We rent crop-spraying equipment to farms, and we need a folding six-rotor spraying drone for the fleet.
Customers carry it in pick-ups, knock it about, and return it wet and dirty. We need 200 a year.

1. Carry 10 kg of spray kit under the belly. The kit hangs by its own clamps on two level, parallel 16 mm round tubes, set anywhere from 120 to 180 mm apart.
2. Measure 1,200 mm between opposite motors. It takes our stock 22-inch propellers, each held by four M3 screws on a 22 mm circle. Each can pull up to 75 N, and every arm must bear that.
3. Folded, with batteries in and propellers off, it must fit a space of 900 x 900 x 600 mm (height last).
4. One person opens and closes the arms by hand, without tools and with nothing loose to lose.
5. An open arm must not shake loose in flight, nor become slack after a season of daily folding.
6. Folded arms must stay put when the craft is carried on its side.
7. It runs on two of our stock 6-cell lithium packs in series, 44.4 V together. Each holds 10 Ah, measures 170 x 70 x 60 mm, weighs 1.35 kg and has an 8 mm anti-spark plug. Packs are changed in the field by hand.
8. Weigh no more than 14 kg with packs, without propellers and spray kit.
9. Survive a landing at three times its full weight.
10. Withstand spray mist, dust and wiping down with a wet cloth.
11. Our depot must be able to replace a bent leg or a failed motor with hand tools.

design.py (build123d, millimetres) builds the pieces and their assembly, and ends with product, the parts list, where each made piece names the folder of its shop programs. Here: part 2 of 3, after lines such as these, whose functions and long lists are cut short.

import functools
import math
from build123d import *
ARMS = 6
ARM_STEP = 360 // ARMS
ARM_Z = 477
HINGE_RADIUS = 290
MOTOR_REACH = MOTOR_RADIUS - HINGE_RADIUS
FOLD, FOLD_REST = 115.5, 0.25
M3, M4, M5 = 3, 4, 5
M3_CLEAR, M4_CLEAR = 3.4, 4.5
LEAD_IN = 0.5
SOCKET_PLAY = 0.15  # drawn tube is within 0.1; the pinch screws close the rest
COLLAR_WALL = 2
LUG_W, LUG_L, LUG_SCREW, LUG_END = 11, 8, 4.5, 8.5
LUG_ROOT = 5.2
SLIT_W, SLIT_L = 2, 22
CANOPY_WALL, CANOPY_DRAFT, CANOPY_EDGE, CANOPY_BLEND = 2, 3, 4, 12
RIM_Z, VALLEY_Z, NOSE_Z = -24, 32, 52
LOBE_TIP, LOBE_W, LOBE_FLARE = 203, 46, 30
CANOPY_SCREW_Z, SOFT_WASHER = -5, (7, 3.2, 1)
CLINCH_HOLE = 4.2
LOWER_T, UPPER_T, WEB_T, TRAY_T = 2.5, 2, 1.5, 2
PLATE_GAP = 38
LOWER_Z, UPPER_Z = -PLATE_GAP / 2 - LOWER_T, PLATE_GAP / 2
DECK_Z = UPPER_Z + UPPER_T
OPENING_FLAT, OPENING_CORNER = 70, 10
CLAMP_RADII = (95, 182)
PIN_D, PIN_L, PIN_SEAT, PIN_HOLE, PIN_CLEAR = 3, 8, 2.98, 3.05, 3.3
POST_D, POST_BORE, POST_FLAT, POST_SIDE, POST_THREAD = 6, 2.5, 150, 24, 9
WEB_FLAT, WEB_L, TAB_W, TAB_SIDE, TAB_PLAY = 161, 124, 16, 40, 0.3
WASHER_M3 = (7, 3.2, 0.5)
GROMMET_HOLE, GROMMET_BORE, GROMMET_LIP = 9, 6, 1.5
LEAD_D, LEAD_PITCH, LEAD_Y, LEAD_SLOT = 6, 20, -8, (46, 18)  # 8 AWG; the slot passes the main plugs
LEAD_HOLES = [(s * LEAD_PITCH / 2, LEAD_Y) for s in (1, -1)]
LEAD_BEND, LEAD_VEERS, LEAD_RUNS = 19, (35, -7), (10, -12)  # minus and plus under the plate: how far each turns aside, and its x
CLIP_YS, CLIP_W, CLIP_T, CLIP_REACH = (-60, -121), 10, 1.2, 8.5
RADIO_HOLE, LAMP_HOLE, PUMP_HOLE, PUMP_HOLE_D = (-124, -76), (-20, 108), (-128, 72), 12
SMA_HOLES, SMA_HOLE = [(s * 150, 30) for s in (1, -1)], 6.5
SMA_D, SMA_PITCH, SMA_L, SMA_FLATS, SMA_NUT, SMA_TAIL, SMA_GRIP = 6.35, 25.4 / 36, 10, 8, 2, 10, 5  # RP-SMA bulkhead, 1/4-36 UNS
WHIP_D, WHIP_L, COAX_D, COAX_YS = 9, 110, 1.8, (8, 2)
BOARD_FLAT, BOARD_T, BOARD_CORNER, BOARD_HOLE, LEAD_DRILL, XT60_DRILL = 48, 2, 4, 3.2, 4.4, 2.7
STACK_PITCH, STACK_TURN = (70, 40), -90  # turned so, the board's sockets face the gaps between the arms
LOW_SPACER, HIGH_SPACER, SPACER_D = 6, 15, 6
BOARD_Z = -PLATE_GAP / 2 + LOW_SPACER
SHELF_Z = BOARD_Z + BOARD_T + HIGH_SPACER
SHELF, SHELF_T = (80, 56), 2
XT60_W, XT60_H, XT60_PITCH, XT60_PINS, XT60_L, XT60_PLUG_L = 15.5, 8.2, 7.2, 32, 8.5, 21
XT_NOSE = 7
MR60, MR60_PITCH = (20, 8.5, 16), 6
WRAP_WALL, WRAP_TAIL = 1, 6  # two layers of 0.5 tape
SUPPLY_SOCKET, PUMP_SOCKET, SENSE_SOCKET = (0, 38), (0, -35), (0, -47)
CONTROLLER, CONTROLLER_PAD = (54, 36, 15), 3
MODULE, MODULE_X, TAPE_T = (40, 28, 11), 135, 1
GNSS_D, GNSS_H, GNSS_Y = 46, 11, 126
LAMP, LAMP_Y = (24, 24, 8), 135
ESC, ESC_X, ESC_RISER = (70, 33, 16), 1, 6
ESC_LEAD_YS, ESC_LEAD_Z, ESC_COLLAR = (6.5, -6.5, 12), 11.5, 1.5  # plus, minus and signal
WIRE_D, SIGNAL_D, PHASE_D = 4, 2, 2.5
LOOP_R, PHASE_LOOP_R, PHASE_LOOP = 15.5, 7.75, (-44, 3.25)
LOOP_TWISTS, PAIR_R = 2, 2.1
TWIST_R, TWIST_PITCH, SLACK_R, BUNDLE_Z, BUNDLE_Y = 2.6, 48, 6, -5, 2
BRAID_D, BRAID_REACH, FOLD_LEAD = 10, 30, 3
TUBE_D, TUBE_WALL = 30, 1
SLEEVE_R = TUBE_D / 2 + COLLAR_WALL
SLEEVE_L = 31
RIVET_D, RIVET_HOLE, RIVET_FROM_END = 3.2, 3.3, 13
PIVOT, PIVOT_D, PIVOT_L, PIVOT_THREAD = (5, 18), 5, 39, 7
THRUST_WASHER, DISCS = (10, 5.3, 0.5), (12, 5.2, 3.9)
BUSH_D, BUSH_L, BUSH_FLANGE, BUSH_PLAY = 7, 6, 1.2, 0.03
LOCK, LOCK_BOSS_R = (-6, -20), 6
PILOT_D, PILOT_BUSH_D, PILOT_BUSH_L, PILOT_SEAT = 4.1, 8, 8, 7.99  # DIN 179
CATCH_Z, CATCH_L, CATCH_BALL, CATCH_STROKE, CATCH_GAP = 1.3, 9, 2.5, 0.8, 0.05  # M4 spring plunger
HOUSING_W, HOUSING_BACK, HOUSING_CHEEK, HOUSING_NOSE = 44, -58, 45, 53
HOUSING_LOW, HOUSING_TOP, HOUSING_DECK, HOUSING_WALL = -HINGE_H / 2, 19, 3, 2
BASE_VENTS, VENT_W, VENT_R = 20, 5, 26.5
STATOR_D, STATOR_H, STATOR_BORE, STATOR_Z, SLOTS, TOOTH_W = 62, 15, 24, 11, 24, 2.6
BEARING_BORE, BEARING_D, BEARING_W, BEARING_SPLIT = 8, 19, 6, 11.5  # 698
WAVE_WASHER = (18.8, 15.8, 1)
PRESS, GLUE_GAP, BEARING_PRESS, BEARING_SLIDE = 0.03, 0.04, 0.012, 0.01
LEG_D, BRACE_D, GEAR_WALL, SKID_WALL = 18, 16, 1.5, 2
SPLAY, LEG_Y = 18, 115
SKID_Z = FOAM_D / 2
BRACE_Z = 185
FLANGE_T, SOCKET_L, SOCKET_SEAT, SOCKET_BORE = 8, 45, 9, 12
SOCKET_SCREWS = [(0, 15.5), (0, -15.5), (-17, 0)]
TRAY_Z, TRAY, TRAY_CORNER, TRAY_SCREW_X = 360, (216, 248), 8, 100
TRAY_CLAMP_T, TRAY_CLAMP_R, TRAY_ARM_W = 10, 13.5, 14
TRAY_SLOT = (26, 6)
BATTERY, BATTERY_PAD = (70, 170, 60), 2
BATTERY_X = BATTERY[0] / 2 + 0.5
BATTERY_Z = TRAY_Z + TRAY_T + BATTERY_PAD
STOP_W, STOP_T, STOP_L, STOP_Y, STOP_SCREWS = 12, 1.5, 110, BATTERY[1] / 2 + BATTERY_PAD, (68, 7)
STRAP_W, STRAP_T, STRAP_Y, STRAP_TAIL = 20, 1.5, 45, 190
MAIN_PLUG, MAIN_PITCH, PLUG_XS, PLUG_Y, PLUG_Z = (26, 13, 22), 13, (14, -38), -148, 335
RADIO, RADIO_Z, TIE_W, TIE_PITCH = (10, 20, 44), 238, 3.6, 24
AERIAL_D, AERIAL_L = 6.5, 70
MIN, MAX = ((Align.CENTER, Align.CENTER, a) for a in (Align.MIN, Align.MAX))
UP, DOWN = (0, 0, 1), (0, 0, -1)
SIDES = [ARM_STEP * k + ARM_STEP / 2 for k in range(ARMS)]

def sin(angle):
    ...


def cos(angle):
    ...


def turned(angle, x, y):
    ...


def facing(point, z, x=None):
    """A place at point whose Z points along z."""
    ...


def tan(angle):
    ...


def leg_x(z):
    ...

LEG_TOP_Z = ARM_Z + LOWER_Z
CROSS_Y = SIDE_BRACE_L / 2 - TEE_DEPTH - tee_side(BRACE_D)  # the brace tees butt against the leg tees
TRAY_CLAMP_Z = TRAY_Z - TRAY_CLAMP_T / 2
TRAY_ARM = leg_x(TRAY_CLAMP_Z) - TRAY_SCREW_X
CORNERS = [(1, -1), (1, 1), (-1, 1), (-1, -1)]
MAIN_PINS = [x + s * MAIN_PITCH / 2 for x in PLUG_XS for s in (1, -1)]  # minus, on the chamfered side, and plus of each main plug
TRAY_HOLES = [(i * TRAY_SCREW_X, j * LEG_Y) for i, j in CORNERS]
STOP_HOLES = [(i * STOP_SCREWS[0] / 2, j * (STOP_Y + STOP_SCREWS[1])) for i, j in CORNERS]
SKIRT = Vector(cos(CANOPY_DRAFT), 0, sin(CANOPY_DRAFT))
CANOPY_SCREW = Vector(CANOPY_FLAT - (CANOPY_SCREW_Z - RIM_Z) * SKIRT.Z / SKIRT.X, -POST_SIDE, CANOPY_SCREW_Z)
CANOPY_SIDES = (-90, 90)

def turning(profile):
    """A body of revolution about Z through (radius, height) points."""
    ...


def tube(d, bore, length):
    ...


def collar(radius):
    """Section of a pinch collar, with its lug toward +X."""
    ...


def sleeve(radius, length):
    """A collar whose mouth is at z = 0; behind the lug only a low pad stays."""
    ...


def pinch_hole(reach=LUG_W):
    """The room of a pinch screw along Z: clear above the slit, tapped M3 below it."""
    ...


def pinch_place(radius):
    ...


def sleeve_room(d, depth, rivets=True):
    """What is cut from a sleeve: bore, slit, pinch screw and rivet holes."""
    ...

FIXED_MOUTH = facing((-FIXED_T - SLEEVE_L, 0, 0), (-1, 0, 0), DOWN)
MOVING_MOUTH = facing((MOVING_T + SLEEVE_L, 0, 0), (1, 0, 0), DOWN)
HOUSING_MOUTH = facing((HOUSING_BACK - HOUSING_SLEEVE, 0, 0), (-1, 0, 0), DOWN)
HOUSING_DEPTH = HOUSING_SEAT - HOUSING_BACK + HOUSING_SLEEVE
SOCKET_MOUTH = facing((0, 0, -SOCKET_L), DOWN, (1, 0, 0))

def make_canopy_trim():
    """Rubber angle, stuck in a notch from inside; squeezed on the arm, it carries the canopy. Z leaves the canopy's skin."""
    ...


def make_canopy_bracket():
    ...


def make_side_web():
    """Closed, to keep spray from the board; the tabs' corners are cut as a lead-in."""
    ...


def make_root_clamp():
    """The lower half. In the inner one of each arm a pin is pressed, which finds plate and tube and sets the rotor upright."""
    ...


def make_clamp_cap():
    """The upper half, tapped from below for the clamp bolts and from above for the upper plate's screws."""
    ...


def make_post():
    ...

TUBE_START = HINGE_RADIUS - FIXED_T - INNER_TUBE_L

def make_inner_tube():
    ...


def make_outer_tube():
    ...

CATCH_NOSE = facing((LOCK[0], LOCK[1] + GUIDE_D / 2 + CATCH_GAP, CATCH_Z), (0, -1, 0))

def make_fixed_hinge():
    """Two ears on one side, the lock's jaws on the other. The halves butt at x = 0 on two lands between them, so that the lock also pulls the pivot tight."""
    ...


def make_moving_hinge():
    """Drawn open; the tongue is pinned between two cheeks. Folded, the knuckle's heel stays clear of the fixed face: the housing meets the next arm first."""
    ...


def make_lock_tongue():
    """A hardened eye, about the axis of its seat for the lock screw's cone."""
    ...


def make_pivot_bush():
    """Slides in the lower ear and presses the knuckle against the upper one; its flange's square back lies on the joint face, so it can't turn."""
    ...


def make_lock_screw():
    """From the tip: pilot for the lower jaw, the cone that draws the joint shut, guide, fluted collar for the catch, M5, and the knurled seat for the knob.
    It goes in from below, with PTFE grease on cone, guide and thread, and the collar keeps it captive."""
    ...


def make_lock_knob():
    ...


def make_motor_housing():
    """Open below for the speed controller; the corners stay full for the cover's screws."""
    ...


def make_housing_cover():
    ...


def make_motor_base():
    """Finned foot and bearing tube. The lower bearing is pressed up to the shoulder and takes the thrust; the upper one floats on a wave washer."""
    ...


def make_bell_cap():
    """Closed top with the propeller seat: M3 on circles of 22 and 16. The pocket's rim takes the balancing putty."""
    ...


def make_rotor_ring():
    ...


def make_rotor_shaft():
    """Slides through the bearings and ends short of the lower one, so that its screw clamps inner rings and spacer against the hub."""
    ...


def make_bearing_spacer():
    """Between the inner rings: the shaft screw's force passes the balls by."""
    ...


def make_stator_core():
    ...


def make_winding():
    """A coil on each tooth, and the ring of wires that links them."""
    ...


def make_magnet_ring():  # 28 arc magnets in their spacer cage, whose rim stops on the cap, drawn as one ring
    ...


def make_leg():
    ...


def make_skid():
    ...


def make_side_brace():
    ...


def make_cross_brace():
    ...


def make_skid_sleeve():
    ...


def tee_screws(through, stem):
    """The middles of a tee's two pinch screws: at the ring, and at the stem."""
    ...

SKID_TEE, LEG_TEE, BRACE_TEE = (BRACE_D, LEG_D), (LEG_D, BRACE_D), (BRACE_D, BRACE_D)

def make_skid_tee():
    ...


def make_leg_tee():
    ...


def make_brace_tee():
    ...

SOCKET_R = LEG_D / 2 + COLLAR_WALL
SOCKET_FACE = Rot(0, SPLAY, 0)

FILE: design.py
def make_leg_socket():
    """Z runs up the leg; the wedge-shaped flange lies flat under the lower plate."""
    ears = [(x / cos(SPLAY) - 1, y) for x, y in SOCKET_SCREWS]
    with BuildPart() as socket:
        with BuildSketch(Plane.XY.offset(-FLANGE_T)) as flange:
            Polygon((ears[0][0] + 5, ears[0][1] + 5), (ears[0][0] - 4, ears[0][1] + 5), (ears[2][0] - 5, 4), (ears[2][0] - 5, -4), (ears[1][0] - 4, ears[1][1] - 5),
                    (ears[1][0] + 5, ears[1][1] - 5), (SOCKET_R + 1.5, -LUG_W + 2), (SOCKET_R + 1.5, LUG_W - 2), align=None)
            fillet(flange.vertices(), 4)
        extrude(amount=2 * FLANGE_T + 2)
        split(bisect_by=Plane(SOCKET_FACE), keep=Keep.BOTTOM)
        add(sleeve(SOCKET_R, SOCKET_L - FLANGE_T).moved(SOCKET_MOUTH))
        add(sleeve_room(LEG_D, SOCKET_L - SOCKET_SEAT, rivets=False).moved(SOCKET_MOUTH), mode=Mode.SUBTRACT)
        Hole(SOCKET_BORE / 2)
        with Locations(*[SOCKET_FACE * Pos(x, y) for x, y in SOCKET_SCREWS]):
            Hole(M3 / 2, 2 * FLANGE_T + 2)
    return socket.part


def make_tray_clamp():
    """A flat arm with a slanted eye for the leg."""
    with BuildPart() as clamp:
        with BuildSketch() as plan:
            Circle(TRAY_CLAMP_R)
            with Locations((-TRAY_ARM / 2, 0)):
                SlotCenterToCenter(TRAY_ARM, TRAY_ARM_W)
            fillet(plan.vertices().filter_by(lambda v: -TRAY_CLAMP_R < v.X < 0), LUG_ROOT)
            add(collar(TRAY_CLAMP_R))
            Rectangle(TRAY_ARM, SLIT_W, align=(Align.MIN, Align.CENTER), mode=Mode.SUBTRACT)
        extrude(amount=TRAY_CLAMP_T / 2, both=True)
        with Locations(Rot(0, -SPLAY, 0)):
            Hole((LEG_D + SOCKET_PLAY) / 2)
        with Locations((-TRAY_ARM, 0)):
            Hole(M4_CLEAR / 2)
        add(pinch_hole().moved(TRAY_PINCH), mode=Mode.SUBTRACT)
    return clamp.part


TRAY_PINCH = facing((TRAY_CLAMP_R + LUG_SCREW, 0, 0), (0, 1, 0))
STRAP_X = BATTERY_X + BATTERY[0] / 2
TRAY_VENTS = [(x, y) for x in (-51, -17, 17, 51) for y in (-113, -103, -76, -65, -24, -12, 0, 12, 24, 65, 76, 103, 113)]
STRAP_SLOT = (STRAP_W + 7, 4)


def make_battery_tray():
    with BuildPart() as tray:
        with BuildSketch():
            RectangleRounded(*TRAY, TRAY_CORNER)
            with Locations(*TRAY_VENTS):
                SlotOverall(*TRAY_SLOT, mode=Mode.SUBTRACT)
            with GridLocations(2 * STRAP_X + STRAP_SLOT[1], 2 * STRAP_Y, 2, 2):
                SlotOverall(*STRAP_SLOT, rotation=90, mode=Mode.SUBTRACT)
        extrude(amount=TRAY_T)
        with Locations(*TRAY_HOLES):
            Hole(M4_CLEAR / 2)
        with Locations(*STOP_HOLES):
            Hole(M3_CLEAR / 2)
    return tray.part


STOP_DRILLED = [(s * STOP_SCREWS[0] / 2, STOP_SCREWS[1], 0) for s in (1, -1)]


def make_battery_stop():
    """An angle across the tray at each end of the packs."""
    with BuildPart() as stop:
        with BuildSketch(Plane.YZ):
            Rectangle(STOP_W, STOP_T, align=Align.MIN)
            Rectangle(STOP_T, STOP_W, align=Align.MIN)
        extrude(amount=STOP_L / 2, both=True)
        with Locations(*STOP_DRILLED):
            Hole(M3_CLEAR / 2)
    return stop.part


def make_battery_pad():
    with BuildPart() as pad:
        with BuildSketch():
            RectangleRounded(2 * STRAP_X - 6, STRAP_W + 4, 4)
        extrude(amount=BATTERY_PAD)
    return pad.part


# ---------------------------------------------------------------- bought parts

def cap_screw(d, length):  # ISO 4762
    head, key = {3: (5.5, 2.5), 4: (7, 3)}[d]
    with BuildPart() as screw:
        add(turning([(0, -length), (0.39 * d, -length), (d / 2, 0.12 * d - length), (d / 2, 0), (head / 2, 0), (head / 2, 0.9 * d), (head / 2 - 0.1 * d, d), (0, d)]))
        with BuildSketch(Plane.XY.offset(d)):
            RegularPolygon(key / 2, 6, major_radius=False)
        extrude(amount=-0.55 * d, mode=Mode.SUBTRACT)
    return screw.part


def button_screw(d, length):  # ISO 7380
    head, high, key = 1.9 * d, 0.55 * d, {3: 2, 5: 3}[d]
    with BuildPart() as screw:
        with BuildSketch(Plane.XZ):
            with BuildLine():
                Polyline((0.39 * d, high), (0, high), (0, -length), (0.39 * d, -length), (d / 2, 0.12 * d - length), (d / 2, 0), (head / 2, 0), (head / 2, 0.08 * d))
                RadiusArc((head / 2, 0.08 * d), (0.39 * d, high), -d)
            make_face()
        revolve(axis=Axis.Z)
        with BuildSketch(Plane.XY.offset(high)):
            RegularPolygon(key / 2, 6, major_radius=False)
        extrude(amount=-0.6 * high, mode=Mode.SUBTRACT)
    return screw.part


def locknut(d):  # ISO 10511
    flats, high = {3: (5.5, 4), 4: (7, 5)}[d]
    with BuildPart() as nut:
        with BuildSketch():
            RegularPolygon(flats / 2, 6, major_radius=False)
        extrude(amount=0.8 * d)
        Cylinder(0.45 * flats, high, align=MIN)
        Hole(d / 2)
    return nut.part


def make_pivot_screw():
    r = PIVOT_D / 2 - 0.02
    with BuildPart() as screw:
        add(turning([(0, -PIVOT_L - PIVOT_THREAD), (M4 / 2, -PIVOT_L - PIVOT_THREAD), (M4 / 2, -PIVOT_L), (r - 0.4, -PIVOT_L), (r, 0.4 - PIVOT_L), (r, 0), (4.2, 0), (4.2, 2), (3.7, 2.5), (0, 2.5)]))
        with Locations((0, 0, 2.5)):
            Box(10, 1.2, 1.3, align=MAX, mode=Mode.SUBTRACT)
    return screw.part


def make_disc_springs():
    """Three nested discs against three, as they sit: 0.4 shorter than free"""
    outer, inner, high = DISCS[0] / 2, DISCS[1] / 2, DISCS[2]
    return turning([(inner, 0), (inner + 0.8, 0), (outer, 0.1), (outer, high - 0.1), (inner + 0.8, high), (inner, high), (inner, high / 2 + 0.1), (outer - 0.8, high / 2), (inner, high / 2 - 0.1)])


def make_lock_catch():
    """The plunger's body, with its nose at z = 0 and a driver's slot behind; its spring and the lip that keeps the ball are left out"""
    r = CATCH_BALL / 2 + 0.02
    with BuildPart() as catch:
        add(turning([(0, -CATCH_L), (M4 / 2, -CATCH_L), (M4 / 2, -0.4), (M4 / 2 - 0.4, 0), (r, 0), (r, -2 * CATCH_BALL), (0, -2 * CATCH_BALL)]))
        with Locations((0, 0, -CATCH_L)):
            Box(M4, 0.6, 1, align=MIN, mode=Mode.SUBTRACT)
    return catch.part


def make_catch_ball():
    with BuildPart() as ball:
        Sphere(CATCH_BALL / 2)
    return ball.part


def dowel(d, length):  # ISO 2338
    return turning([(0, 0), (0.4 * d, 0), (d / 2, 0.1 * d), (d / 2, length - 0.1 * d), (0.4 * d, length), (0, length)])


LEADS = [(WIRE_D, -30, "red"), (WIRE_D, -150, "black"), (SIGNAL_D, 90, "black")]  # plus, minus and signal of an arm, and their angles in its bundle


def make_tube_bush():
    """Slit open to take the leads; it grips them, and shuts the tube against spray. X points down."""
    r = TUBE_D / 2 - TUBE_WALL + 0.3
    with BuildPart() as bush:
        add(turning([(0, -1.5), (TUBE_D / 2, -1.5), (TUBE_D / 2, 0), (r, 0), (r, 5), (r - 0.8, 6), (0, 6)]))
        for d, angle, _ in LEADS:
            with Locations((-BUNDLE_Z - XT60_PITCH / 2 * sin(angle), XT60_PITCH / 2 * cos(angle))):
                Hole(d / 2)
    return bush.part


def make_blind_rivet():
    grip, r = COLLAR_WALL + TUBE_WALL + 0.15, RIVET_D / 2
    return turning([(0.9, 1), (2, 0.9), (3.2, 0.3), (3.2, 0), (r, 0), (r, -grip), (2.1, -grip), (2.1, -grip - 1.2), (r, -grip - 2), (0.9, -grip - 2)])


def make_clinch_nut():
    return turning([(M3 / 2, -0.9), (CLINCH_HOLE / 2, -0.9), (CLINCH_HOLE / 2, 0), (3.15, 0), (3.15, 1.5), (M3 / 2, 1.5)])


def grommet(length, width, bores):
    """For a hole or slot in the lower plate; bores are (place, diameter)."""
    with BuildPart() as body:
        for z, high, grow in ((-GROMMET_LIP, GROMMET_LIP, GROMMET_LIP), (0, LOWER_T, 0), (LOWER_T, GROMMET_LIP, GROMMET_LIP)):
            with BuildSketch(Plane.XY.offset(z)):
                if length > width:
                    SlotOverall(length + 2 * grow, width + 2 * grow)
                else:
                    Circle(width / 2 + grow)
            extrude(amount=high)
        for place, d in bores:
            with Locations(place):
                Hole(d / 2)
    return body.part


LEAD_LOW = ARM_Z + BOARD_Z - LEAD_BEND
LEAD_SLANT = math.degrees(math.asin((LEAD_LOW + LEAD_BEND - LEG_TOP_Z - LOWER_T / 2) / LEAD_BEND))


def lead_passage(x, veer):
    """Where a main lead, bending toward the front, passes its grommet; Z runs along the lead."""
    return Pos(x, 0, LOWER_T / 2) * Rot(0, 0, veer) * Pos(LEAD_BEND * (1 - cos(LEAD_SLANT)), 0, 0) * Rot(0, 180 - LEAD_SLANT, 0)


LEAD_PASSAGES = [lead_passage(x, veer) for (x, _), veer in zip(LEAD_HOLES, LEAD_VEERS)]


def make_lead_grommet():
    """Its bores are drawn aslant, as the leads hold them"""
    return grommet(*LEAD_SLOT, [(place, LEAD_D + LEAD_IN) for place in LEAD_PASSAGES])


def make_lead_clip():
    """A P-clip under the plate, for a lead along Y."""
    r = LEAD_D / 2 + CLIP_T
    with BuildPart() as clip:
        with BuildSketch(Plane.XZ):
            Rectangle(CLIP_REACH + CLIP_W / 2, 2 * CLIP_T, align=(Align.MIN, Align.MAX))
            with Locations((0, -r)):
                Circle(r)
                Circle(LEAD_D / 2, mode=Mode.SUBTRACT)
        extrude(amount=CLIP_W / 2, both=True)
        with Locations((CLIP_REACH, 0)):
            Hole(M3_CLEAR / 2)
    return clip.part


def sma_hexagon():
    with BuildPart() as body:
        with BuildSketch():
            RegularPolygon(SMA_FLATS / 2, 6, major_radius=False)
        extrude(amount=SMA_NUT)
    return body.part


def make_aerial_socket():
    """Its flange lies on the plate; the coaxial lead is crimped in above."""
    with BuildPart() as socket:
        add(sma_hexagon())
        Cylinder(COAX_D / 2 + 1, SMA_TAIL, align=MIN)
        Cylinder(SMA_D / 2, SMA_L, align=MAX)
    return socket.part


def make_aerial_nut():
    with BuildPart() as nut:
        add(sma_hexagon())
        Hole(SMA_D / 2)
    return nut.part


def make_receiver_aerial():
    """A sleeve dipole, whose lower half radiates."""
    r = WHIP_D / 2
    return turning([(0, -SMA_GRIP), (SMA_D / 2, -SMA_GRIP), (SMA_D / 2, 0), (r, 0), (r, -20), (r - 1, -22), (r - 1.5, 1 - WHIP_L), (r - 2.5, -WHIP_L), (0, -WHIP_L)])


def make_skid_plug():
    r = BRACE_D / 2 - SKID_WALL + 0.25
    return turning([(0, -1), (r - 2, -1), (r - 2, -12), (r - 0.8, -12), (r, -11), (r, 0), (BRACE_D / 2, 0), (BRACE_D / 2 - 0.5, 1.5), (0, 1.5)])


def case(size, corner=3, plugs=()):
    """A bought unit in a rounded case; plugs are the (x, y, z, angle) of its keyed lead plugs."""
    with BuildPart() as unit:
        with BuildSketch():
            RectangleRounded(size[0], size[1], corner)
        extrude(amount=size[2])
        chamfer(unit.edges().group_by(Axis.Z)[-1], min(corner, size[2]) / 3)
        for x, y, z, angle in plugs:
            with Locations(Location((x, y, z), angle)):
                Box(6, 6, 4)
    return unit.part


def tape(length, width, thickness=TAPE_T):
    with BuildPart() as pad:
        Box(length, width, thickness, align=MIN)
    return pad.part


PORT_Z = 7
MOTOR_PORTS = [(s * CONTROLLER[0] / 2, y, PORT_Z, 90 - 90 * s) for s in (1, -1) for y in (0, s * 9, -s * 9)]
MOTOR_PORTS = [MOTOR_PORTS[k] for k in (0, 1, 5, 3, 4, 2)]
AUX_PORTS = [(x, s * CONTROLLER[1] / 2, PORT_Z, 90 * s) for s in (1, -1) for x in (18, 6, -6, -18)]
LAMP_PORT, GNSS_PORT, FLOW_PORT, RECEIVER_PORT, POWER_PORT, SENSE_PORT, PUMP_PORT, RADIO_PORT = range(len(AUX_PORTS))


def make_flight_controller():
    return case(CONTROLLER, 4, MOTOR_PORTS + AUX_PORTS)


def make_power_module():
    return case(MODULE, 3, [(-MODULE[0] / 2, y, MODULE[2] / 2, 180) for y in (7, -7)])


def make_receiver():
    """Beside its plug, a coaxial socket for each of the two aerials."""
    with BuildPart() as receiver:
        add(case(MODULE, 3, [(-MODULE[0] / 2, -7, MODULE[2] / 2, 180)]))
        with Locations(*[facing((-MODULE[0] / 2, y, MODULE[2] / 2), (-1, 0, 0)) for y in COAX_YS]):
            Cylinder(COAX_D / 2 + 1, 3, align=MIN)
    return receiver.part


def make_gnss_unit():
    with BuildPart() as puck:
        Cylinder(GNSS_D / 2, GNSS_H, align=MIN)
        fillet(puck.edges().group_by(Axis.Z)[-1], 5)
    return puck.part


def xt_section(width, height):
    """Its two cut corners, on +X, key the plug and mark the minus pole."""
    with BuildSketch() as section:
        Rectangle(width, height)
        chamfer(section.vertices().group_by(Axis.X)[-1], height / 3)
    return section.sketch


def xt_body(width, height, length):
    with BuildPart() as body:
        extrude(xt_section(width, height), amount=length, dir=UP)
    return body.part


def xt_socket(width, height, length):
    """The live half: its contacts lie hidden in the nose."""
    with BuildPart() as socket:
        add(xt_body(width, height, length))
        add(xt_body(width - 2 + PRESS, height - 2 + PRESS, XT_NOSE).moved(Pos(0, 0, length)))
    return socket.part


def xt_plug(width, height, length):
    with BuildPart() as plug:
        add(xt_body(width, height, length))
        add(xt_body(width - 2, height - 2, XT_NOSE), mode=Mode.SUBTRACT)
    return plug.part


WRAP_SECTION = (MR60[0] + 2 * WRAP_WALL, MR60[1] + 2 * WRAP_WALL)
ESC_OUTLET = facing((ESC[0] / 2 - ESC_RISER, 0, ESC[2] + WRAP_SECTION[1] / 2 + 0.5), (-1, 0, 0), (0, 1, 0))
ESC_LEADS = [facing((-ESC[0] / 2, y, ESC_LEAD_Z), (-1, 0, 0)) for y in ESC_LEAD_YS]


def make_speed_controller():
    """Plus, minus and signal lead are potted in behind. The MR60 outlet stands free on a riser, so that tape can go round it."""
    with BuildPart() as unit:
        add(case(ESC, 2))
        with Locations((0, 0, ESC[2])), GridLocations(0, 4, 1, 7):
            Box(ESC[0] - 2 * XT60_L, 2, 3, align=MAX, mode=Mode.SUBTRACT)
        for place, (d, *_) in zip(ESC_LEADS, LEADS):
            with Locations(place):
                Cylinder(d / 2 + 0.6, ESC_COLLAR, align=MIN)
        with Locations((ESC[0] / 2 - ESC_RISER, 0, ESC[2])):
            Box(ESC_RISER - 2, WRAP_SECTION[0], WRAP_SECTION[1] + 0.5, align=(Align.MIN, Align.CENTER, Align.MIN))
        add(xt_socket(*MR60[:2], XT60_L).moved(ESC_OUTLET))
    return unit.part


def make_phase_tape():
    """As wound, half lapped: from the riser over the mated MR60 and down onto the three wires, between which it is pressed together; the hollow behind the plug is drawn filled."""
    length, thin = XT60_L + MR60[2], PHASE_D + 2 * WRAP_WALL
    with BuildPart() as wound:
        loft([xt_section(*WRAP_SECTION).moved(Pos(0, 0, length)), xt_section(2 * MR60_PITCH + thin, thin).moved(Pos(0, 0, length + WRAP_TAIL))], ruled=True)
        with GridLocations(MR60_PITCH, 0, 3, 1):
            Cylinder(PHASE_D / 2, length + WRAP_TAIL, align=MIN, mode=Mode.SUBTRACT)
        add(xt_body(*WRAP_SECTION, length))
        add(xt_body(MR60[0] - PRESS, MR60[1] - PRESS, length), mode=Mode.SUBTRACT)
    return wound.part


def battery_strap(tail):
    """Hook-and-loop strap round both packs and through the tray; tail is how far its free end reaches."""
    high = BATTERY_Z + BATTERY[2] - TRAY_Z
    with BuildPart() as strap:
        with BuildSketch(Plane.XZ):
            with Locations((0, high / 2)):
                RectangleRounded(2 * (STRAP_X + STRAP_T), high + 2 * STRAP_T, STRAP_T)
                Rectangle(2 * STRAP_X, high, mode=Mode.SUBTRACT)
            with Locations((0, high + STRAP_T)):
                Rectangle(tail, STRAP_T, align=(Align.MAX, Align.MIN))
        extrude(amount=STRAP_W / 2, both=True)
    return strap.part


AERIAL_ROOT = Vector(LEG_D / 2 + RADIO[0] / 2 + 2, 0, -RADIO[2] / 2 - 6)
AERIAL_WAY = Vector(-0.4, 1, -0.35).normalized()


def make_telemetry_radio():
    """Z is the leg's axis; the aerial hangs on its knuckle below the case."""
    with BuildPart() as radio:
        with Locations((LEG_D / 2 + RADIO[0] / 2, 0, 0)):
            Box(*RADIO)
        with Locations(AERIAL_ROOT):
            Cylinder(AERIAL_D / 2 - 0.5, 7, align=MIN)
            Sphere(AERIAL_D / 2 + 0.8)
        with Locations(facing(AERIAL_ROOT, AERIAL_WAY)):
            Cylinder(AERIAL_D / 2, AERIAL_L, align=MIN)
    return radio.part


def make_cable_tie():
    with BuildPart() as tie:
        with BuildSketch():
            for grow, mode in ((1, Mode.ADD), (0, Mode.SUBTRACT)):
                Circle(LEG_D / 2 + grow, mode=mode)
                r, half = LEG_D / 2 + grow, RADIO[1] / 2 + grow
                Polygon((0, r), (0, -r), (LEG_D / 2, -half), (r + RADIO[0], -half), (r + RADIO[0], half), (LEG_D / 2, half), align=None, mode=mode)
            with Locations((-LEG_D / 2 - 2.5, 0)):
                Rectangle(4, 5)
        extrude(amount=TIE_W / 2, both=True)
    return tie.part


# ---------------------------------------------------------------- places

BODY = Pos(0, 0, ARM_Z)
ROOTS = [BODY * Rot(0, 0, ARM_STEP * k) for k in range(ARMS)]
HINGES = [root * Pos(HINGE_RADIUS, 0, 0) for root in ROOTS]
OUTERS = [hinge * Pos(*PIVOT) * Rot(0, 0, FOLD) * Pos(-PIVOT[0], -PIVOT[1]) for hinge in HINGES]
HOUSINGS = [outer * Pos(MOTOR_REACH, 0, 0) for outer in OUTERS]
MOTORS = [housing * Pos(0, 0, HOUSING_TOP) for housing in HOUSINGS]
LOCKS = [hinge * Pos(*LOCK) for hinge in HINGES]
CATCHES = [hinge * CATCH_NOSE for hinge in HINGES]
MOUTHS = [(place * mouth, depth) for k in range(ARMS) for place, mouth, depth in ((HINGES[k], FIXED_MOUTH, SLEEVE_L), (OUTERS[k], MOVING_MOUTH, SLEEVE_L), (HOUSINGS[k], HOUSING_MOUTH, HOUSING_DEPTH))]
RIVETS = [mouth * facing((0, s * SLEEVE_R, RIVET_FROM_END - depth), (0, s, 0)) for mouth, depth in MOUTHS for s in (1, -1)]
SEATED = Pos(0, 0, LUG_W / 2)
ARM_PINCHES = [mouth * pinch_place(SLEEVE_R) * SEATED for mouth, _ in MOUTHS]
CLAMPS = {s: [root * facing((r, 0, 0), (s, 0, 0), (0, 1, 0)) for root in ROOTS for r in CLAMP_RADII] for s in (1, -1)}
WEBS = [BODY * Rot(0, 0, a) * Location(Plane.YZ.offset(WEB_FLAT - WEB_T / 2)) for a in SIDES]
BRACKETS = [BODY * Rot(0, 0, a) * Pos(POST_FLAT, -POST_SIDE, DECK_Z) for a in CANOPY_SIDES]
BRACKET_POSTS = [2 * SIDES.index(a % 360) + 1 for a in CANOPY_SIDES]
CANOPY_SCREWS = [BODY * Rot(0, 0, a) * facing(CANOPY_SCREW, SKIRT) for a in CANOPY_SIDES]
TRIMS = [root * facing((LOBE_TIP + RIM_Z * tan(CANOPY_DRAFT), 0, 0), SKIRT, (0, 1, 0)) for root in ROOTS]
XT60_Z = BOARD_Z + BOARD_T + XT60_H / 2
STACK = BODY * Rot(0, 0, STACK_TURN)
LEAD_GROMMET = STACK * Pos(0, LEAD_Y, LOWER_Z)
ARM_SOCKETS = [BODY * Rot(0, 0, a) * facing((XT60_PINS, 0, XT60_Z), (1, 0, 0), (0, -1, 0)) for a in SIDES]
AERIAL_SOCKETS = [BODY * Pos(x, y, -PLATE_GAP / 2) for x, y in SMA_HOLES]
CONTROLLER_AT = BODY * Pos(0, 0, SHELF_Z + SHELF_T + CONTROLLER_PAD)
DECK_TAPES = [BODY * Pos(MODULE_X, 0, DECK_Z), BODY * Rot(0, 0, 180) * Pos(MODULE_X, 0, DECK_Z), BODY * Pos(0, GNSS_Y, DECK_Z), BODY * facing((0, LAMP_Y, LOWER_Z), DOWN, (1, 0, 0))]
POWER_AT, RECEIVER_AT, GNSS_AT, LAMP_AT = (place * Pos(0, 0, TAPE_T) for place in DECK_TAPES)
ESC_PADS = [housing * Pos(ESC_X, 0, HOUSING_LOW) for housing in HOUSINGS]
ESCS = [pad * Pos(0, 0, TAPE_T) for pad in ESC_PADS]
PHASE_PLUGS = [esc * ESC_OUTLET * Pos(0, 0, XT60_L) for esc in ESCS]
PLUG_PAIRS = [facing((x, PLUG_Y, PLUG_Z), UP, (1, 0, 0)) for x in PLUG_XS]

def on_leg(i, j, z):
    """A place on a leg at height z: Z up the leg, X outward."""
    return facing((i * leg_x(z), j * LEG_Y, z), (-i * sin(SPLAY), 0, cos(SPLAY)), (i * cos(SPLAY), 0, sin(SPLAY)))


SKID_TEES = [on_leg(i, j, SKID_Z) for i, j in CORNERS]
LEG_TEES = [facing((i * leg_x(BRACE_Z), j * LEG_Y, BRACE_Z), (0, -j, 0), (-i * cos(SPLAY), 0, -sin(SPLAY))) for i, j in CORNERS]
BRACE_TEES = [facing((i * leg_x(BRACE_Z), j * CROSS_Y, BRACE_Z), (-i, 0, 0), DOWN) for i, j in CORNERS]
SOCKETS = [on_leg(i, j, LEG_TOP_Z) for i, j in CORNERS]
TRAY_CLAMPS = [facing((i * leg_x(TRAY_CLAMP_Z), j * LEG_Y, TRAY_CLAMP_Z), UP, (i, 0, 0)) for i, j in CORNERS]
TEE_PINCHES = [place * screw * SEATED for places, size in ((SKID_TEES, SKID_TEE), (LEG_TEES, LEG_TEE), (BRACE_TEES, BRACE_TEE)) for place in places for screw in tee_screws(*size)]
LEG_PINCHES = [place * SOCKET_MOUTH * pinch_place(SOCKET_R) * SEATED for place in SOCKETS] + [place * TRAY_PINCH * SEATED for place in TRAY_CLAMPS]
RADIO_AT = on_leg(-1, -1, RADIO_Z)


# ---------------------------------------------------------------- names, steps and cables

def spot(place, *point):
    return [round(v, 3) for v in (place * Pos(*point)).position]


def way(place, *direction):
    return [round(v, 5) for v in (place * Pos(*direction)).position - place.position]


def of(name, k, each=1):
    """The copies of a piece that belong to the k-th arm or leg."""
    return [f"{name}-{k * each + n + 1}" for n in range(each)]


def one(name, k):
    return f"{name}-{k + 1}"


def every(name, count, first=0):
    return [one(name, k) for k in range(first, first + count)]


def put(copies, direction=UP, travel=60):
    return {"put": [copies] if isinstance(copies, str) else copies, "from": list(direction), "travel": travel}


def put_along(name, places, first=0, travel=25):
    """Each copy comes along its own Z; those that come the same way share a step."""
    ways = {}
    for k, place in enumerate(places):
        ways.setdefault(tuple(way(place, 0, 0, 1)), []).append(one(name, first + k))
    return [put(copies, direction, travel) for direction, copies in ways.items()]


def gear_steps():
    """The gear is put together loose. Legs and braces stop on their seats, and nothing is pinched until the sockets are screwed to the lower plate and the skids stand on a flat table."""
    steps = [put(every("Cross brace", 2)), *put_along("Brace tee", [p * Rot(180, 0, 0) for p in BRACE_TEES], travel=40), put(every("Side brace", 2), (0, -1, 0), 260)]
    steps += put_along("Leg tee", [p * Rot(180, 0, 0) for p in LEG_TEES], travel=40) + put_along("Leg", SKID_TEES, travel=220)
    steps += put_along("Skid tee", [p * Rot(180, 0, 0) for p in SKID_TEES], travel=40) + [put(every("Skid", 2), (0, -1, 0), 450)]
    for name, travel in (("Skid plug", 30), ("Skid sleeve", 170)):
        steps += [put(one(name, k), (0, j, 0), travel) for k, (_, j) in enumerate(CORNERS)]
    steps += put_along("Tray clamp", SOCKETS, travel=130) + put_along("Leg socket", SOCKETS, travel=50) + [put("Lower plate-1"), put(every("Socket screw", 12))]
    return steps + put_along("Leg pinch screw", LEG_PINCHES[:4]) + put_along("Tee screw", TEE_PINCHES)


def tray_steps():
    """The tray comes after the body's screws, which are driven from below."""
    tray = {"group": "tray", "steps": [put("Battery tray-1"), put(every("Battery stop", 2)), put(every("Stop screw", 4)), put(every("Locknut M3", 4, 4), DOWN, 15),
                                       put(every("Battery pad", 2) + every("Stop pad", 2))]}
    return [tray, {"put": ["@tray"], "path": [[0, 0, 10], [0, -300, 0]]}, put(every("Tray screw", 4), DOWN), put(every("Tray nut", 4), UP, 12), *put_along("Leg pinch screw", LEG_PINCHES[4:], 4)]


def arm_group(k):
    """With the lock screw half down, the catch is screwed in, with threadlocker, until its nose meets the guide, and is then backed off a twelfth of a turn."""
    inward, outward = way(HINGES[k], -1, 0, 0), way(OUTERS[k], 1, 0, 0)
    fasten = lambda n: put_along("Arm pinch screw", [ARM_PINCHES[3 * k + n]], 3 * k + n) + put_along("Blind rivet", RIVETS[6 * k + 2 * n:6 * k + 2 * n + 2], 6 * k + 2 * n)
    low_washer, high_washer = of("Thrust washer", k, 2)
    return {"group": f"whole arm {k + 1}", "steps": [
        put(one("Fixed hinge half", k)),
        put(one("Lock screw", k), DOWN), put([one("Lock catch", k), one("Catch ball", k)], way(CATCHES[k], *DOWN), 50),
        put(one("Lock knob", k)), put(one("Pilot bush", k), DOWN, 20), put(one("Inner tube", k), inward, 50), *fasten(0),
        {"put": [one("Pivot bush", k)], "path": [[0, 0, BUSH_L], way(HINGES[k], 30, 0, 0)]},
        {"group": f"knuckle {k + 1}", "steps": [put(one("Moving hinge half", k)), put(one("Lock tongue", k), way(OUTERS[k], -1, 0, 0), 20), put(one("Tongue pin", k), DOWN, 30),
                                                put(low_washer, DOWN, 20), put(high_washer, UP, 20)]}, put(f"@knuckle {k + 1}", way(HINGES[k], 1, 0.5, 0), 60),
        put(one("Pivot screw", k)), put(one("Disc springs", k), DOWN, 20), put(one("Pivot nut", k), DOWN), put(one("Outer tube", k), outward, 50), *fasten(1),
        put(one("Motor housing", k), outward, 60), *fasten(2)]}


def motor_group(k):
    """Only the lower bearing is pressed, by its outer ring. The finished rotor set is balanced in two planes to G6.3, with epoxy putty in the cap's pocket and under the magnets."""
    (low_outer, high_outer), (low_inner, high_inner) = of("Bearing outer ring", k, 2), of("Bearing inner ring", k, 2)
    bell = {"group": f"rotor set {k + 1}", "steps": [put(one("Bell cap", k)), put(one("Rotor shaft", k)), put(one("Rotor ring", k), DOWN), put(one("Rotor magnets", k), DOWN)]}
    return {"group": f"motor {k + 1}", "steps": [
        put(one("Motor base", k)), put([low_outer, low_inner], DOWN), put([one("Stator core", k), one("Stator winding", k)]), put(one("Bearing spacer", k)), put(one("Wave washer", k)),
        put([high_outer, high_inner]), bell, put(f"@rotor set {k + 1}"), put(one("Shaft washer", k), DOWN), put(one("Shaft screw", k), DOWN)]}


def cover_group(k):
    """The motor's wires reach out of the housing by their loop; they are plugged in, and a cut length of tape is drawn under the plug and wound round it.
    The controller's own leads are drawn through the opened arm, plugs first, and pulled on as the cover goes up."""
    back = way(HOUSINGS[k], -1, 0, 0)
    return {"group": f"cover {k + 1}", "steps": [put(one("Housing cover", k)), put(one("Thermal pad", k)), put(one("Speed controller", k)),
                                                 {"put": [one("Phase plug", k)], "path": [[v * (XT_NOSE + 2) for v in back], [0, 0, 20]]}, {"put": [one("Phase tape", k)], "in_place": "threaded"}]}


def order():
    arms = range(ARMS)
    steps = gear_steps() + [put(every("Grommet", 2), UP, 20), put("Pump grommet-1", UP, 20), put(every("Aerial socket", 2), UP, 20), put(every("Aerial nut", 2), DOWN, 20),
                            put(every("Post", 12)), put(every("Post screw", 12), DOWN, 20)]
    for k in arms:
        inner, outer = of("Root clamp", k, 2)
        steps += [{"group": f"pinned clamp {k + 1}", "steps": [put(inner), put(one("Arm pin", k), DOWN, 15)]}, put(f"@pinned clamp {k + 1}"), put(outer),
                  arm_group(k), put(f"@whole arm {k + 1}", UP, 120), put(of("Clamp cap", k, 2)), put(of("Clamp bolt", k, 4), DOWN, 40)]
    for k in arms:
        steps += [motor_group(k), put(f"@motor {k + 1}")]
    steps += [put(every("Motor screw", 4 * ARMS), DOWN)]
    for k in arms:
        steps += [cover_group(k), put(f"@cover {k + 1}", DOWN), put(one("Tube bush", k), way(ROOTS[k], -1, 0, 0), 20)]
    steps += [put(every("Cover screw", 4 * ARMS), DOWN)]
    # The arm plugs lie aside on their loops meanwhile. The board's two main leads are soldered on the bench; their plugs drop through the slot, and the split grommet shuts it.
    steps += [put(every("Side web", ARMS)), put(every("Short spacer", 4)), {"group": "board", "steps": [put("Power board-1"), put(every("Arm socket", ARMS))]}, put("@board"), put("Lead grommet-1", DOWN, 20)]
    steps += [put(every("Lead clip", 4), DOWN, 20), put(every("Clip screw", 4), DOWN, 20), put(every("Locknut M3", 4, 8), UP, 15)]
    steps += [{"put": [one("Arm plug", k)], "path": [way(ARM_SOCKETS[k], 0, 0, XT_NOSE + 2), [0, 0, 60]]} for k in arms]
    steps += [put(every("Long spacer", 4)), put("Controller shelf-1"), put(every("Stack bolt", 4)), put(every("Plate washer", 4), DOWN, 15), put(every("Locknut M3", 4), DOWN, 15)]
    steps += [put("Upper plate-1"), put(every("Plate screw", 24))]
    for k, place in enumerate(BRACKETS):
        steps += [{"group": f"bracket {k + 1}", "steps": [put(one("Canopy bracket", k)), put(one("Clinch nut", k), way(place, *-SKIRT), 10)]}, put(f"@bracket {k + 1}")]
    steps += [put(every("Post screw", 12, 12)), *tray_steps()]
    steps += [put(["Damping pad-1", *every("Foam tape", 3)]), put("Foam tape-4", DOWN, 20),
              put(["Flight controller-1", "Power module-1", "Receiver-1", "Satellite unit-1"]), put("Status lamp-1", DOWN, 20),
              put("Telemetry radio-1", way(RADIO_AT, 1, 0, 0)), {"put": every("Cable tie", 2), "in_place": "tied"},
              {"group": "trimmed canopy", "steps": [put("Canopy-1"), put(every("Canopy trim", ARMS), DOWN, 50)]}, put("@trimmed canopy", UP, 120),
              *put_along("Canopy washer", CANOPY_SCREWS), *put_along("Canopy screw", CANOPY_SCREWS), put(every("Receiver aerial", 2), DOWN, 20)]
    # The packs come and go at the rear, away from the main leads.
    steps += [{"put": every("Battery", 2), "path": [[0, 0, STOP_W - BATTERY_PAD + 1], [0, 300, 0]]}, {"put": ["Front strap-1", "Rear strap-1"], "in_place": "threaded"}]
    return steps + [put(every("Main plug", 2), (0, -1, 0)), put(every("Battery socket", 2), DOWN, 30)]


def joins():
    # Screws in tapped aluminium and the shaft screws are set in medium threadlocker; only their threads count here
    pairs = [[one("Clinch nut", k), one("Canopy bracket", k), "press"] for k in range(2)]
    for k in range(ARMS):
        own = lambda a, b, how: [one(a, k), one(b, k), how]
        pairs += [[clamp, one("Inner tube", k), "clamp"] for clamp in of("Root clamp", k, 2) + of("Clamp cap", k, 2)]
        pairs += [[one("Arm pin", k), of("Root clamp", k, 2)[0], "press"], own("Pilot bush", "Fixed hinge half", "press"), [one("Canopy trim", k), "Canopy-1", "glue"],
                  own("Phase plug", "Speed controller", "press"), own("Phase tape", "Phase plug", "press"), own("Tongue pin", "Lock tongue", "press"), own("Tongue pin", "Moving hinge half", "press")]
        pairs += [[washer, one("Moving hinge half", k), "glue"] for washer in of("Thrust washer", k, 2)]
        pairs += [own("Fixed hinge half", "Inner tube", "clamp"), own("Moving hinge half", "Outer tube", "clamp"), own("Motor housing", "Outer tube", "clamp"),
                  own("Lock screw", "Lock knob", "press"), own("Stator core", "Motor base", "glue"), own("Rotor shaft", "Bell cap", "press"),
                  own("Rotor ring", "Bell cap", "glue"), own("Tube bush", "Inner tube", "press"), own("Rotor magnets", "Rotor ring", "glue"), own("Thermal pad", "Housing cover", "glue"),
                  own("Speed controller", "Thermal pad", "glue"), own("Arm plug", "Arm socket", "press"), [one("Arm socket", k), "Power board-1", "solder"]]
        pairs += [[of("Bearing outer ring", k, 2)[0], one("Motor base", k), "press"]]  # with retaining compound, which holds when the base runs hot
        pairs += [[rivet, one("Inner tube" if n < 2 else "Outer tube", k), "stake"] for n, rivet in enumerate(of("Blind rivet", k, 6))]
    for k, (i, j) in enumerate(CORNERS):
        leg, skid, side, cross = one("Leg", k), one("Skid", i < 0), one("Side brace", i < 0), one("Cross brace", j > 0)
        grips = [("Leg socket", leg), ("Tray clamp", leg), ("Leg tee", leg), ("Leg tee", side), ("Skid tee", leg), ("Skid tee", skid), ("Brace tee", side), ("Brace tee", cross)]
        pairs += [[one(name, k), held, "clamp"] for name, held in grips] + [[one(name, k), skid, "press"] for name in ("Skid sleeve", "Skid plug")]
        pairs += [[one(name, k), side, "glue"] for name in ("Leg tee", "Brace tee")]  # a side load twists these seats with 7.5 N m; the glue is wicked in once the gear is true and tight
    stuck = [("Power module-1", "Upper plate-1"), ("Receiver-1", "Upper plate-1"), ("Satellite unit-1", "Upper plate-1"), ("Status lamp-1", "Lower plate-1")]
    pairs += [[one("Foam tape", k), piece, "glue"] for k, both in enumerate(stuck) for piece in both]
    pairs += [["Damping pad-1", piece, "glue"] for piece in ("Flight controller-1", "Controller shelf-1")]
    for k in range(2):
        pairs += [[one("Battery pad", k), "Battery tray-1", "glue"], [one("Stop pad", k), one("Battery stop", k), "glue"], [one("Battery socket", k), one("Main plug", k), "press"]]
        pairs += [[one("Cable tie", k), piece, "tie"] for piece in ("Telemetry radio-1", "Leg-4")]
    return pairs + [[strap, piece, "tie"] for strap in ("Front strap-1", "Rear strap-1") for piece in ("Battery-1", "Battery-2", "Battery tray-1")]


def at(place, point, direction, body="frame"):
    return [body, spot(place, *point), way(place, *direction)]


def cable(d, colour, *through):
    return {"d": d, "finish": f"{colour} rubber", "through": list(through)}


AHEAD, BACK, LEFT, RIGHT = (1, 0, 0), (-1, 0, 0), (0, 1, 0), (0, -1, 0)


def port(ports, k, sign):
    """A cable's end at a plug of the flight controller, leaving (1) or arriving (-1)."""
    x, y, z, angle = ports[k]
    return at(CONTROLLER_AT * Location((x, y, z), angle), (3, 0, 0), (sign, 0, 0))


def twist(place, start, radii, angle, body="frame"):
    """A lead's points on a helix along X, three to a turn."""
    points, spin = [], math.tau / TWIST_PITCH
    for n, radius in enumerate(radii):
        y, z = turned(angle + 120 * n, radius, 0)
        points.append(at(place, (start + n * TWIST_PITCH / 3, y, z), (1, -z * spin, y * spin), body))
    return points


def round_pivot(k, y, z):
    """The ends of a lead's arc about the pivot."""
    return at(HINGES[k], (PIVOT[0] - FOLD_LEAD, BUNDLE_Y + y, z), AHEAD), at(OUTERS[k], (PIVOT[0] + FOLD_LEAD, BUNDLE_Y + y, z), AHEAD, f"arm {k + 1}")


def arc(place, centre, radius, angles, body="frame"):
    """A lead's points on an arc about the place's Z, through these angles."""
    sense = math.copysign(1, angles[-1] - angles[0])
    return [at(place * Pos(*centre) * Rot(0, 0, angle), (radius, 0, 0), (0, sense, 0), body) for angle in angles]


LOOP_OUTER, LOOP_INNER = (LOOP_R * (1 + 3 * cos(SIDES[0])) / sin(SIDES[0]), 3 * LOOP_R, XT60_Z), (TUBE_START - 2, LOOP_R, XT60_Z)
LOOP_OUT = turned(-SIDES[0], *LOOP_OUTER[:2])[0] - XT60_PINS - XT60_L - XT60_PLUG_L
LOOP_TURN = math.radians(180 + SIDES[0]) * LOOP_R
LOOP_PITCH = (LOOP_OUT + LOOP_TURN + LOOP_OUTER[0] - LOOP_INNER[0]) / LOOP_TWISTS


def service_loop(k, y):
    """From the plug a supply lead runs out into the gap beside its arm, turns back past the clamp, and turns again into the tube; y is its place in the pair.
    Up to that last turn the pair is twisted, since one of the loops lies under the compass."""
    points, spin = [], math.tau / LOOP_PITCH
    for n in range(1, 4 * LOOP_TWISTS):
        run = n * LOOP_PITCH / 4 - LOOP_OUT
        bent = min(max(run, 0), LOOP_TURN)
        place = ROOTS[k] * Pos(*LOOP_OUTER) * Rot(0, 0, SIDES[0] - math.degrees(bent / LOOP_R)) * Pos(run - bent, LOOP_R)
        aside, up = turned(-90 * n, math.copysign(PAIR_R, y), 0)
        points.append(at(place, (0, aside, up), (1 + (run == bent) * aside / LOOP_R, up * spin, -aside * spin)))
    return points + arc(ROOTS[k], LOOP_INNER, LOOP_R - y, (90, 180))


def arm_cables(k):
    """Plus leaves the flat side of the arm plug and minus its chamfered side, as on the board's pads; their other ends are potted in the controller.
    With the signal lead they are twisted in the inner tube, so that the compass doesn't feel them, and pass the pivot in a braided sleeve, which is drawn as a cable round them.
    In the outer tube they are set as an open coil, which draws in the 30 mm that the opening hinge gives back."""
    arm, leads = f"arm {k + 1}", []
    slack = [TWIST_R, TWIST_R + 1, SLACK_R - 1, *[SLACK_R] * 7, SLACK_R - 1, TWIST_R + 1, TWIST_R]
    for (d, angle, colour), pole, end in zip(LEADS, (-1, 1, None), ESC_LEADS):
        (bush_y, bush_z), (y, z) = turned(angle, XT60_PITCH / 2, 0), turned(angle, TWIST_R, 0)
        if pole:
            start = [at(ARM_SOCKETS[k], (pole * XT60_PITCH / 2, 0, XT60_L + XT60_PLUG_L), UP), *service_loop(k, bush_y)]
            in_bore = (end.position.Y, HOUSING_LOW + TAPE_T + ESC_LEAD_Z)
        else:
            aside = turned(-ARM_STEP * k, *MOTOR_PORTS[k][:2])[1]
            start, in_bore = [port(MOTOR_PORTS, k, 1), at(ROOTS[k], (BOARD_FLAT, aside, SHELF_Z + 7), (1, -aside / 20, -0.4))], (ESC_LEAD_YS[0], 1)
        leads.append(cable(d, colour, *start, *[at(ROOTS[k], (TUBE_START + x, bush_y, BUNDLE_Z + bush_z), AHEAD) for x in (-2, 7)], *twist(ROOTS[k], TUBE_START + 36, [TWIST_R] * 10, angle),
                           *round_pivot(k, y, z), *twist(OUTERS[k], 34, slack, angle, arm), at(HOUSINGS[k], (HOUSING_BACK + 2, *in_bore), AHEAD, arm), at(ESCS[k] * end, (0, 0, ESC_COLLAR), DOWN, arm)))
    leads.append(cable(BRAID_D, "black", at(HINGES[k], (-BRAID_REACH, 0, 0), AHEAD), *round_pivot(k, 0, 0), at(OUTERS[k], (BRAID_REACH, 0, 0), AHEAD, arm)))
    return leads + [phase_wire(k, n) for n in (-1, 0, 1)]


def phase_wire(k, n):
    """Out of the tape, round an upright loop behind the controller, and up through a vent of the motor's base."""
    arm, (x, y) = f"arm {k + 1}", turned(180 - n * 360 / BASE_VENTS, VENT_R, 0)
    in_tape = [at(PHASE_PLUGS[k], (n * MR60_PITCH, 0, MR60[2] + z), UP, arm) for z in (0, WRAP_TAIL)]
    beside, top = n * (PHASE_D + 0.2), PHASE_LOOP[1] + PHASE_LOOP_R
    loop = arc(HOUSINGS[k] * Pos(0, beside, 0) * Location(Plane.XZ), PHASE_LOOP, PHASE_LOOP_R, (-55, -125, -200, -270), arm)
    rising = [at(HOUSINGS[k], (x, y, z), UP, arm) for z in (top + PHASE_LOOP_R, HOUSING_TOP + STATOR_Z - 2)]
    return cable(PHASE_D, "black", *in_tape, at(HOUSINGS[k], (ESC_X - ESC[0] / 2 + 6, beside, PHASE_LOOP[1]), (-1, 0, -0.2), arm), *loop,
                 at(HOUSINGS[k], (x - PHASE_LOOP_R, (y + 2 * beside) / 3, top), (1, n * 0.35, 0), arm), *rising)


def main_leads():
    """Board to the minus of the first plug and the plus of the second, clipped up under the lower plate; a lead between the plugs puts the packs in series.
    At their lowest they stay 7 mm above a pack that is lifted over its stop."""
    world, pins, bend, top, low = Pos(), MAIN_PINS, 3.5 * LEAD_D, PLUG_Z + MAIN_PLUG[2], PLUG_Z - MAIN_PLUG[2]
    clipped, edge, leads = LEG_TOP_Z - CLIP_T - LEAD_D / 2, -TRAY[1] / 2 - LEAD_D, []
    for hole, passage, veer, run, pin, colour in zip(LEAD_HOLES, LEAD_PASSAGES, LEAD_VEERS, LEAD_RUNS, (pins[0], pins[-1]), ("black", "red")):
        lowest = at(STACK * Pos(*hole) * Rot(0, 0, veer), (LEAD_BEND, 0, LEAD_LOW - ARM_Z), AHEAD)
        first, second = ([at(world, (x, y + s * CLIP_W / 2, clipped), RIGHT) for s in (1, -1)] for x, y in zip((run, pin), CLIP_YS))
        under_bolt = at(world, ((run + pin) / 2, sum(CLIP_YS) / 2, clipped - LEAD_D / 2), (2 * (pin - run), CLIP_YS[1] - CLIP_YS[0], 0))
        leads.append(cable(LEAD_D, colour, at(STACK, (*hole, BOARD_Z), DOWN), at(LEAD_GROMMET * passage, (0, 0, 0), UP), lowest, *first, under_bolt, *second,
                           at(world, (pin, PLUG_Y, clipped - bend), DOWN), at(world, (pin, PLUG_Y, top), DOWN)))
    half, arch_z = (pins[1] - pins[2]) / 2, clipped - 3 * LEAD_D
    leads.append(cable(LEAD_D, "red", at(world, (pins[1], PLUG_Y, top), UP), at(world, (pins[1], PLUG_Y, arch_z - half), UP), at(world, (pins[1] - half, PLUG_Y, arch_z), BACK),
                       at(world, (pins[2], PLUG_Y, arch_z - half), DOWN), at(world, (pins[2], PLUG_Y, top), DOWN)))
    for n, pin in enumerate(pins):
        cell, behind = BATTERY_X * (-1) ** (n // 2) + MAIN_PITCH / 2 * (-1) ** n, PLUG_Y + 2 * bend
        leads.append(cable(LEAD_D, "black", at(world, (cell, -BATTERY[1] / 2, TRAY_Z + bend + 4), RIGHT), at(world, (cell, edge + bend, TRAY_Z + bend + 4), RIGHT), at(world, (cell, edge, TRAY_Z + 4), DOWN),
                           at(world, (cell, behind, low - 12), DOWN), at(world, ((cell + pin) / 2, PLUG_Y + bend, low - 12 - bend), (pin - cell, -2 * bend, 0)), at(world, (pin, PLUG_Y, low - 12), UP), at(world, (pin, PLUG_Y, low), UP)))
    return leads


def aerial_leads():
    """From the receiver down through the upper plate's opening: one round the front of the stack to the right aerial, one back to the left."""
    starts = [at(RECEIVER_AT, (-MODULE[0] / 2 - 3, y, MODULE[2] / 2), BACK) for y in COAX_YS]
    right = [at(BODY, (-70, -12, DECK_Z + 4), (1, -0.3, -0.3)), *arc(BODY, (0, 0, UPPER_Z - 2), OPENING_FLAT - 2, (215, 270, 325, 375)), at(BODY, (90, 34, 8), AHEAD), at(BODY, (138, 30, 4), AHEAD)]
    left = [at(BODY, (-70, -2, DECK_Z + 4), (1, 0, -0.2)), at(BODY, (-57, 14, 14), (0, 1, -0.4)), at(BODY, (-78, 32, 8), BACK), at(BODY, (-138, 30, 4), BACK)]
    return [cable(COAX_D, "black", start, *points, at(socket, (0, 0, SMA_TAIL), DOWN)) for start, points, socket in zip(starts, (right, left), AERIAL_SOCKETS)]


def body_cables():
    world, board_top, module_z = Pos(), BOARD_Z + BOARD_T, MODULE[2] / 2
    module_plug = -MODULE[0] / 2 - 3
    leads = main_leads() + aerial_leads()
    for s, colour in ((1, "red"), (-1, "black")):
        x, y = SUPPLY_SOCKET
        leads.append(cable(2, colour, at(STACK, (x + 2.5 * s, y, board_top), UP), at(BODY, (44, 7 - 1.5 * s, 6), (0.6, 0.4, 1)), at(BODY, (70, 9 - 1.2 * s, DECK_Z + 4), (1, 0, 0.25)),
                           at(POWER_AT, (module_plug, 7 - 1.2 * s, module_z), AHEAD)))
    return leads + [
        cable(3, "black", at(POWER_AT, (module_plug, -7, module_z), BACK), at(BODY, (66, -20, DECK_Z + 4), (-1, -0.6, 0)), at(BODY, (32, -37, 18), BACK), port(AUX_PORTS, POWER_PORT, -1)),
        cable(3, "black", at(RECEIVER_AT, (module_plug, -7, module_z), BACK), at(BODY, (-66, 20, DECK_Z + 4), (1, 0.6, 0)), at(BODY, (-32, 37, 18), AHEAD), port(AUX_PORTS, RECEIVER_PORT, -1)),
        cable(3, "black", at(GNSS_AT, (0, -GNSS_D / 2, 3), RIGHT), at(BODY, (0, 70, DECK_Z + 4), RIGHT), port(AUX_PORTS, GNSS_PORT, -1)),
        cable(2, "black", at(STACK, (*SENSE_SOCKET, board_top), UP), at(BODY, (-44, -18, 4), RIGHT), at(BODY, (-30, -50, 4), (1, -0.6, 0)), at(BODY, (0, -46, 13), (0.6, 1, 0.3)), port(AUX_PORTS, SENSE_PORT, -1)),
        cable(2.5, "black", at(LAMP_AT, (0, LAMP[1] / 2, 6), LEFT), at(BODY, (LAMP_HOLE[0] + 10, LAMP_HOLE[1], LOWER_Z - 10), BACK), at(BODY, (*LAMP_HOLE, LOWER_Z - 1), UP), at(BODY, (*LAMP_HOLE, -12), UP),
              at(BODY, (0, 80, 5), (0.6, -1, 0.1)), port(AUX_PORTS, LAMP_PORT, -1)),
        cable(3, "black", at(RADIO_AT, (LEG_D / 2 + RADIO[0] / 2, 0, RADIO[2] / 2), UP), at(RADIO_AT, (4, -13, 70), UP), at(RADIO_AT, (0, -19, 125), (0, -0.2, 1)), at(world, (*RADIO_HOLE, 435), UP),
              at(BODY, (*RADIO_HOLE, -14), UP), at(BODY, (-105, -66, 2), (1, 0.5, 0)), at(BODY, (-36, -42, 14), AHEAD), port(AUX_PORTS, RADIO_PORT, -1))]


def easing(k):
    """Each housing parks before the next hinge, so the other arms are eased out one after another first."""
    return {f"fold {(k + n) % ARMS + 1}": angle for n, angle in enumerate((-5, -25, -70, -70, -70), 1)}


def made(name, material, finish, **more):
    return {name: {"folder": name.lower().replace(" ", "_"), "material": material, "finish": finish, **more}}


def bought(name, what, finish=None, material=None, grams=None, **more):
    given = {"finish": finish, "material": material, "grams": grams}
    return {name: {"bought": what, **{key: value for key, value in given.items() if value}, **more}}


def thread(male, d, pitch, start, end):
    return {"male": male, "d": d, "pitch": pitch, "from": list(start), "to": list(end)}


if __name__ == "__main__":
    root_clamp, clamp_cap, post, side_web, bracket = make_root_clamp(), make_clamp_cap(), make_post(), make_side_web(), make_canopy_bracket()
    inner_tube, outer_tube, fixed_hinge, moving_hinge = make_inner_tube(), make_outer_tube(), make_fixed_hinge(), make_moving_hinge()
    lock_screw, lock_knob, housing, cover = make_lock_screw(), make_lock_knob(), make_motor_housing(), make_housing_cover()
    base, cap, ring, shaft, spacer = make_motor_base(), make_bell_cap(), make_rotor_ring(), make_rotor_shaft(), make_bearing_spacer()
    core, winding, magnets = make_stator_core(), make_winding(), make_magnet_ring()
    inner_ring, outer_ring = tube(BEARING_SPLIT, BEARING_BORE, BEARING_W), tube(BEARING_D, BEARING_SPLIT + 0.1, BEARING_W)  # balls and shields left out
    leg, skid, side_brace, cross_brace, foam = make_leg(), make_skid(), make_side_brace(), make_cross_brace(), make_skid_sleeve()
    skid_tee, leg_tee, brace_tee, socket, tray_clamp = make_skid_tee(), make_leg_tee(), make_brace_tee(), make_leg_socket(), make_tray_clamp()
    pinch_screw, m3_button, m3_short, m3_nut, m4_nut = cap_screw(M3, 10), button_screw(M3, 10), button_screw(M3, 6), locknut(M3), locknut(M4)
    clamp_bolt, stack_bolt, motor_screw, tray_screw, shaft_screw = cap_screw(M3, 30), cap_screw(M3, 35), cap_screw(M4, 10), cap_screw(M4, 20), button_screw(M5, 8)
    plate_screw, cover_screw, arm_pin, pilot_bush = button_screw(M3, 8), cap_screw(M3, 6), dowel(PIN_D, PIN_L), tube(PILOT_BUSH_D, PILOT_D, PILOT_BUSH_L)
    pivot_screw, rivet, washer, thrust_washer, discs = make_pivot_screw(), make_blind_rivet(), tube(10, 5.3, 1), tube(*THRUST_WASHER), make_disc_springs()
    wave_washer = tube(*WAVE_WASHER)
    clinch_nut, small_grommet, skid_plug, cable_tie = make_clinch_nut(), grommet(GROMMET_HOLE, GROMMET_HOLE, [(Pos(), GROMMET_BORE)]), make_skid_plug(), make_cable_tie()
    low_spacer, high_spacer = tube(SPACER_D, BOARD_HOLE, LOW_SPACER), tube(SPACER_D, BOARD_HOLE, HIGH_SPACER)
    esc, esc_pad, unit_tape, battery, battery_pad = make_speed_controller(), tape(ESC[0] - 4, ESC[1] - 3), tape(20, 20), case(BATTERY, 4), make_battery_pad()
    arm_socket, arm_plug = xt_socket(XT60_W, XT60_H, XT60_L), xt_plug(XT60_W, XT60_H, XT60_PLUG_L)
    pack_socket, main_plug, phase_plug, battery_stop, trim = xt_socket(*MAIN_PLUG), xt_plug(*MAIN_PLUG), xt_plug(*MR60), make_battery_stop(), make_canopy_trim()
    soft_washer, m3_washer, pivot_bush, tube_bush = tube(*SOFT_WASHER), tube(*WASHER_M3), make_pivot_bush(), make_tube_bush()
    tongue, catch, catch_ball, phase_tape, lead_clip = make_lock_tongue(), make_lock_catch(), make_catch_ball(), make_phase_tape(), make_lead_clip()
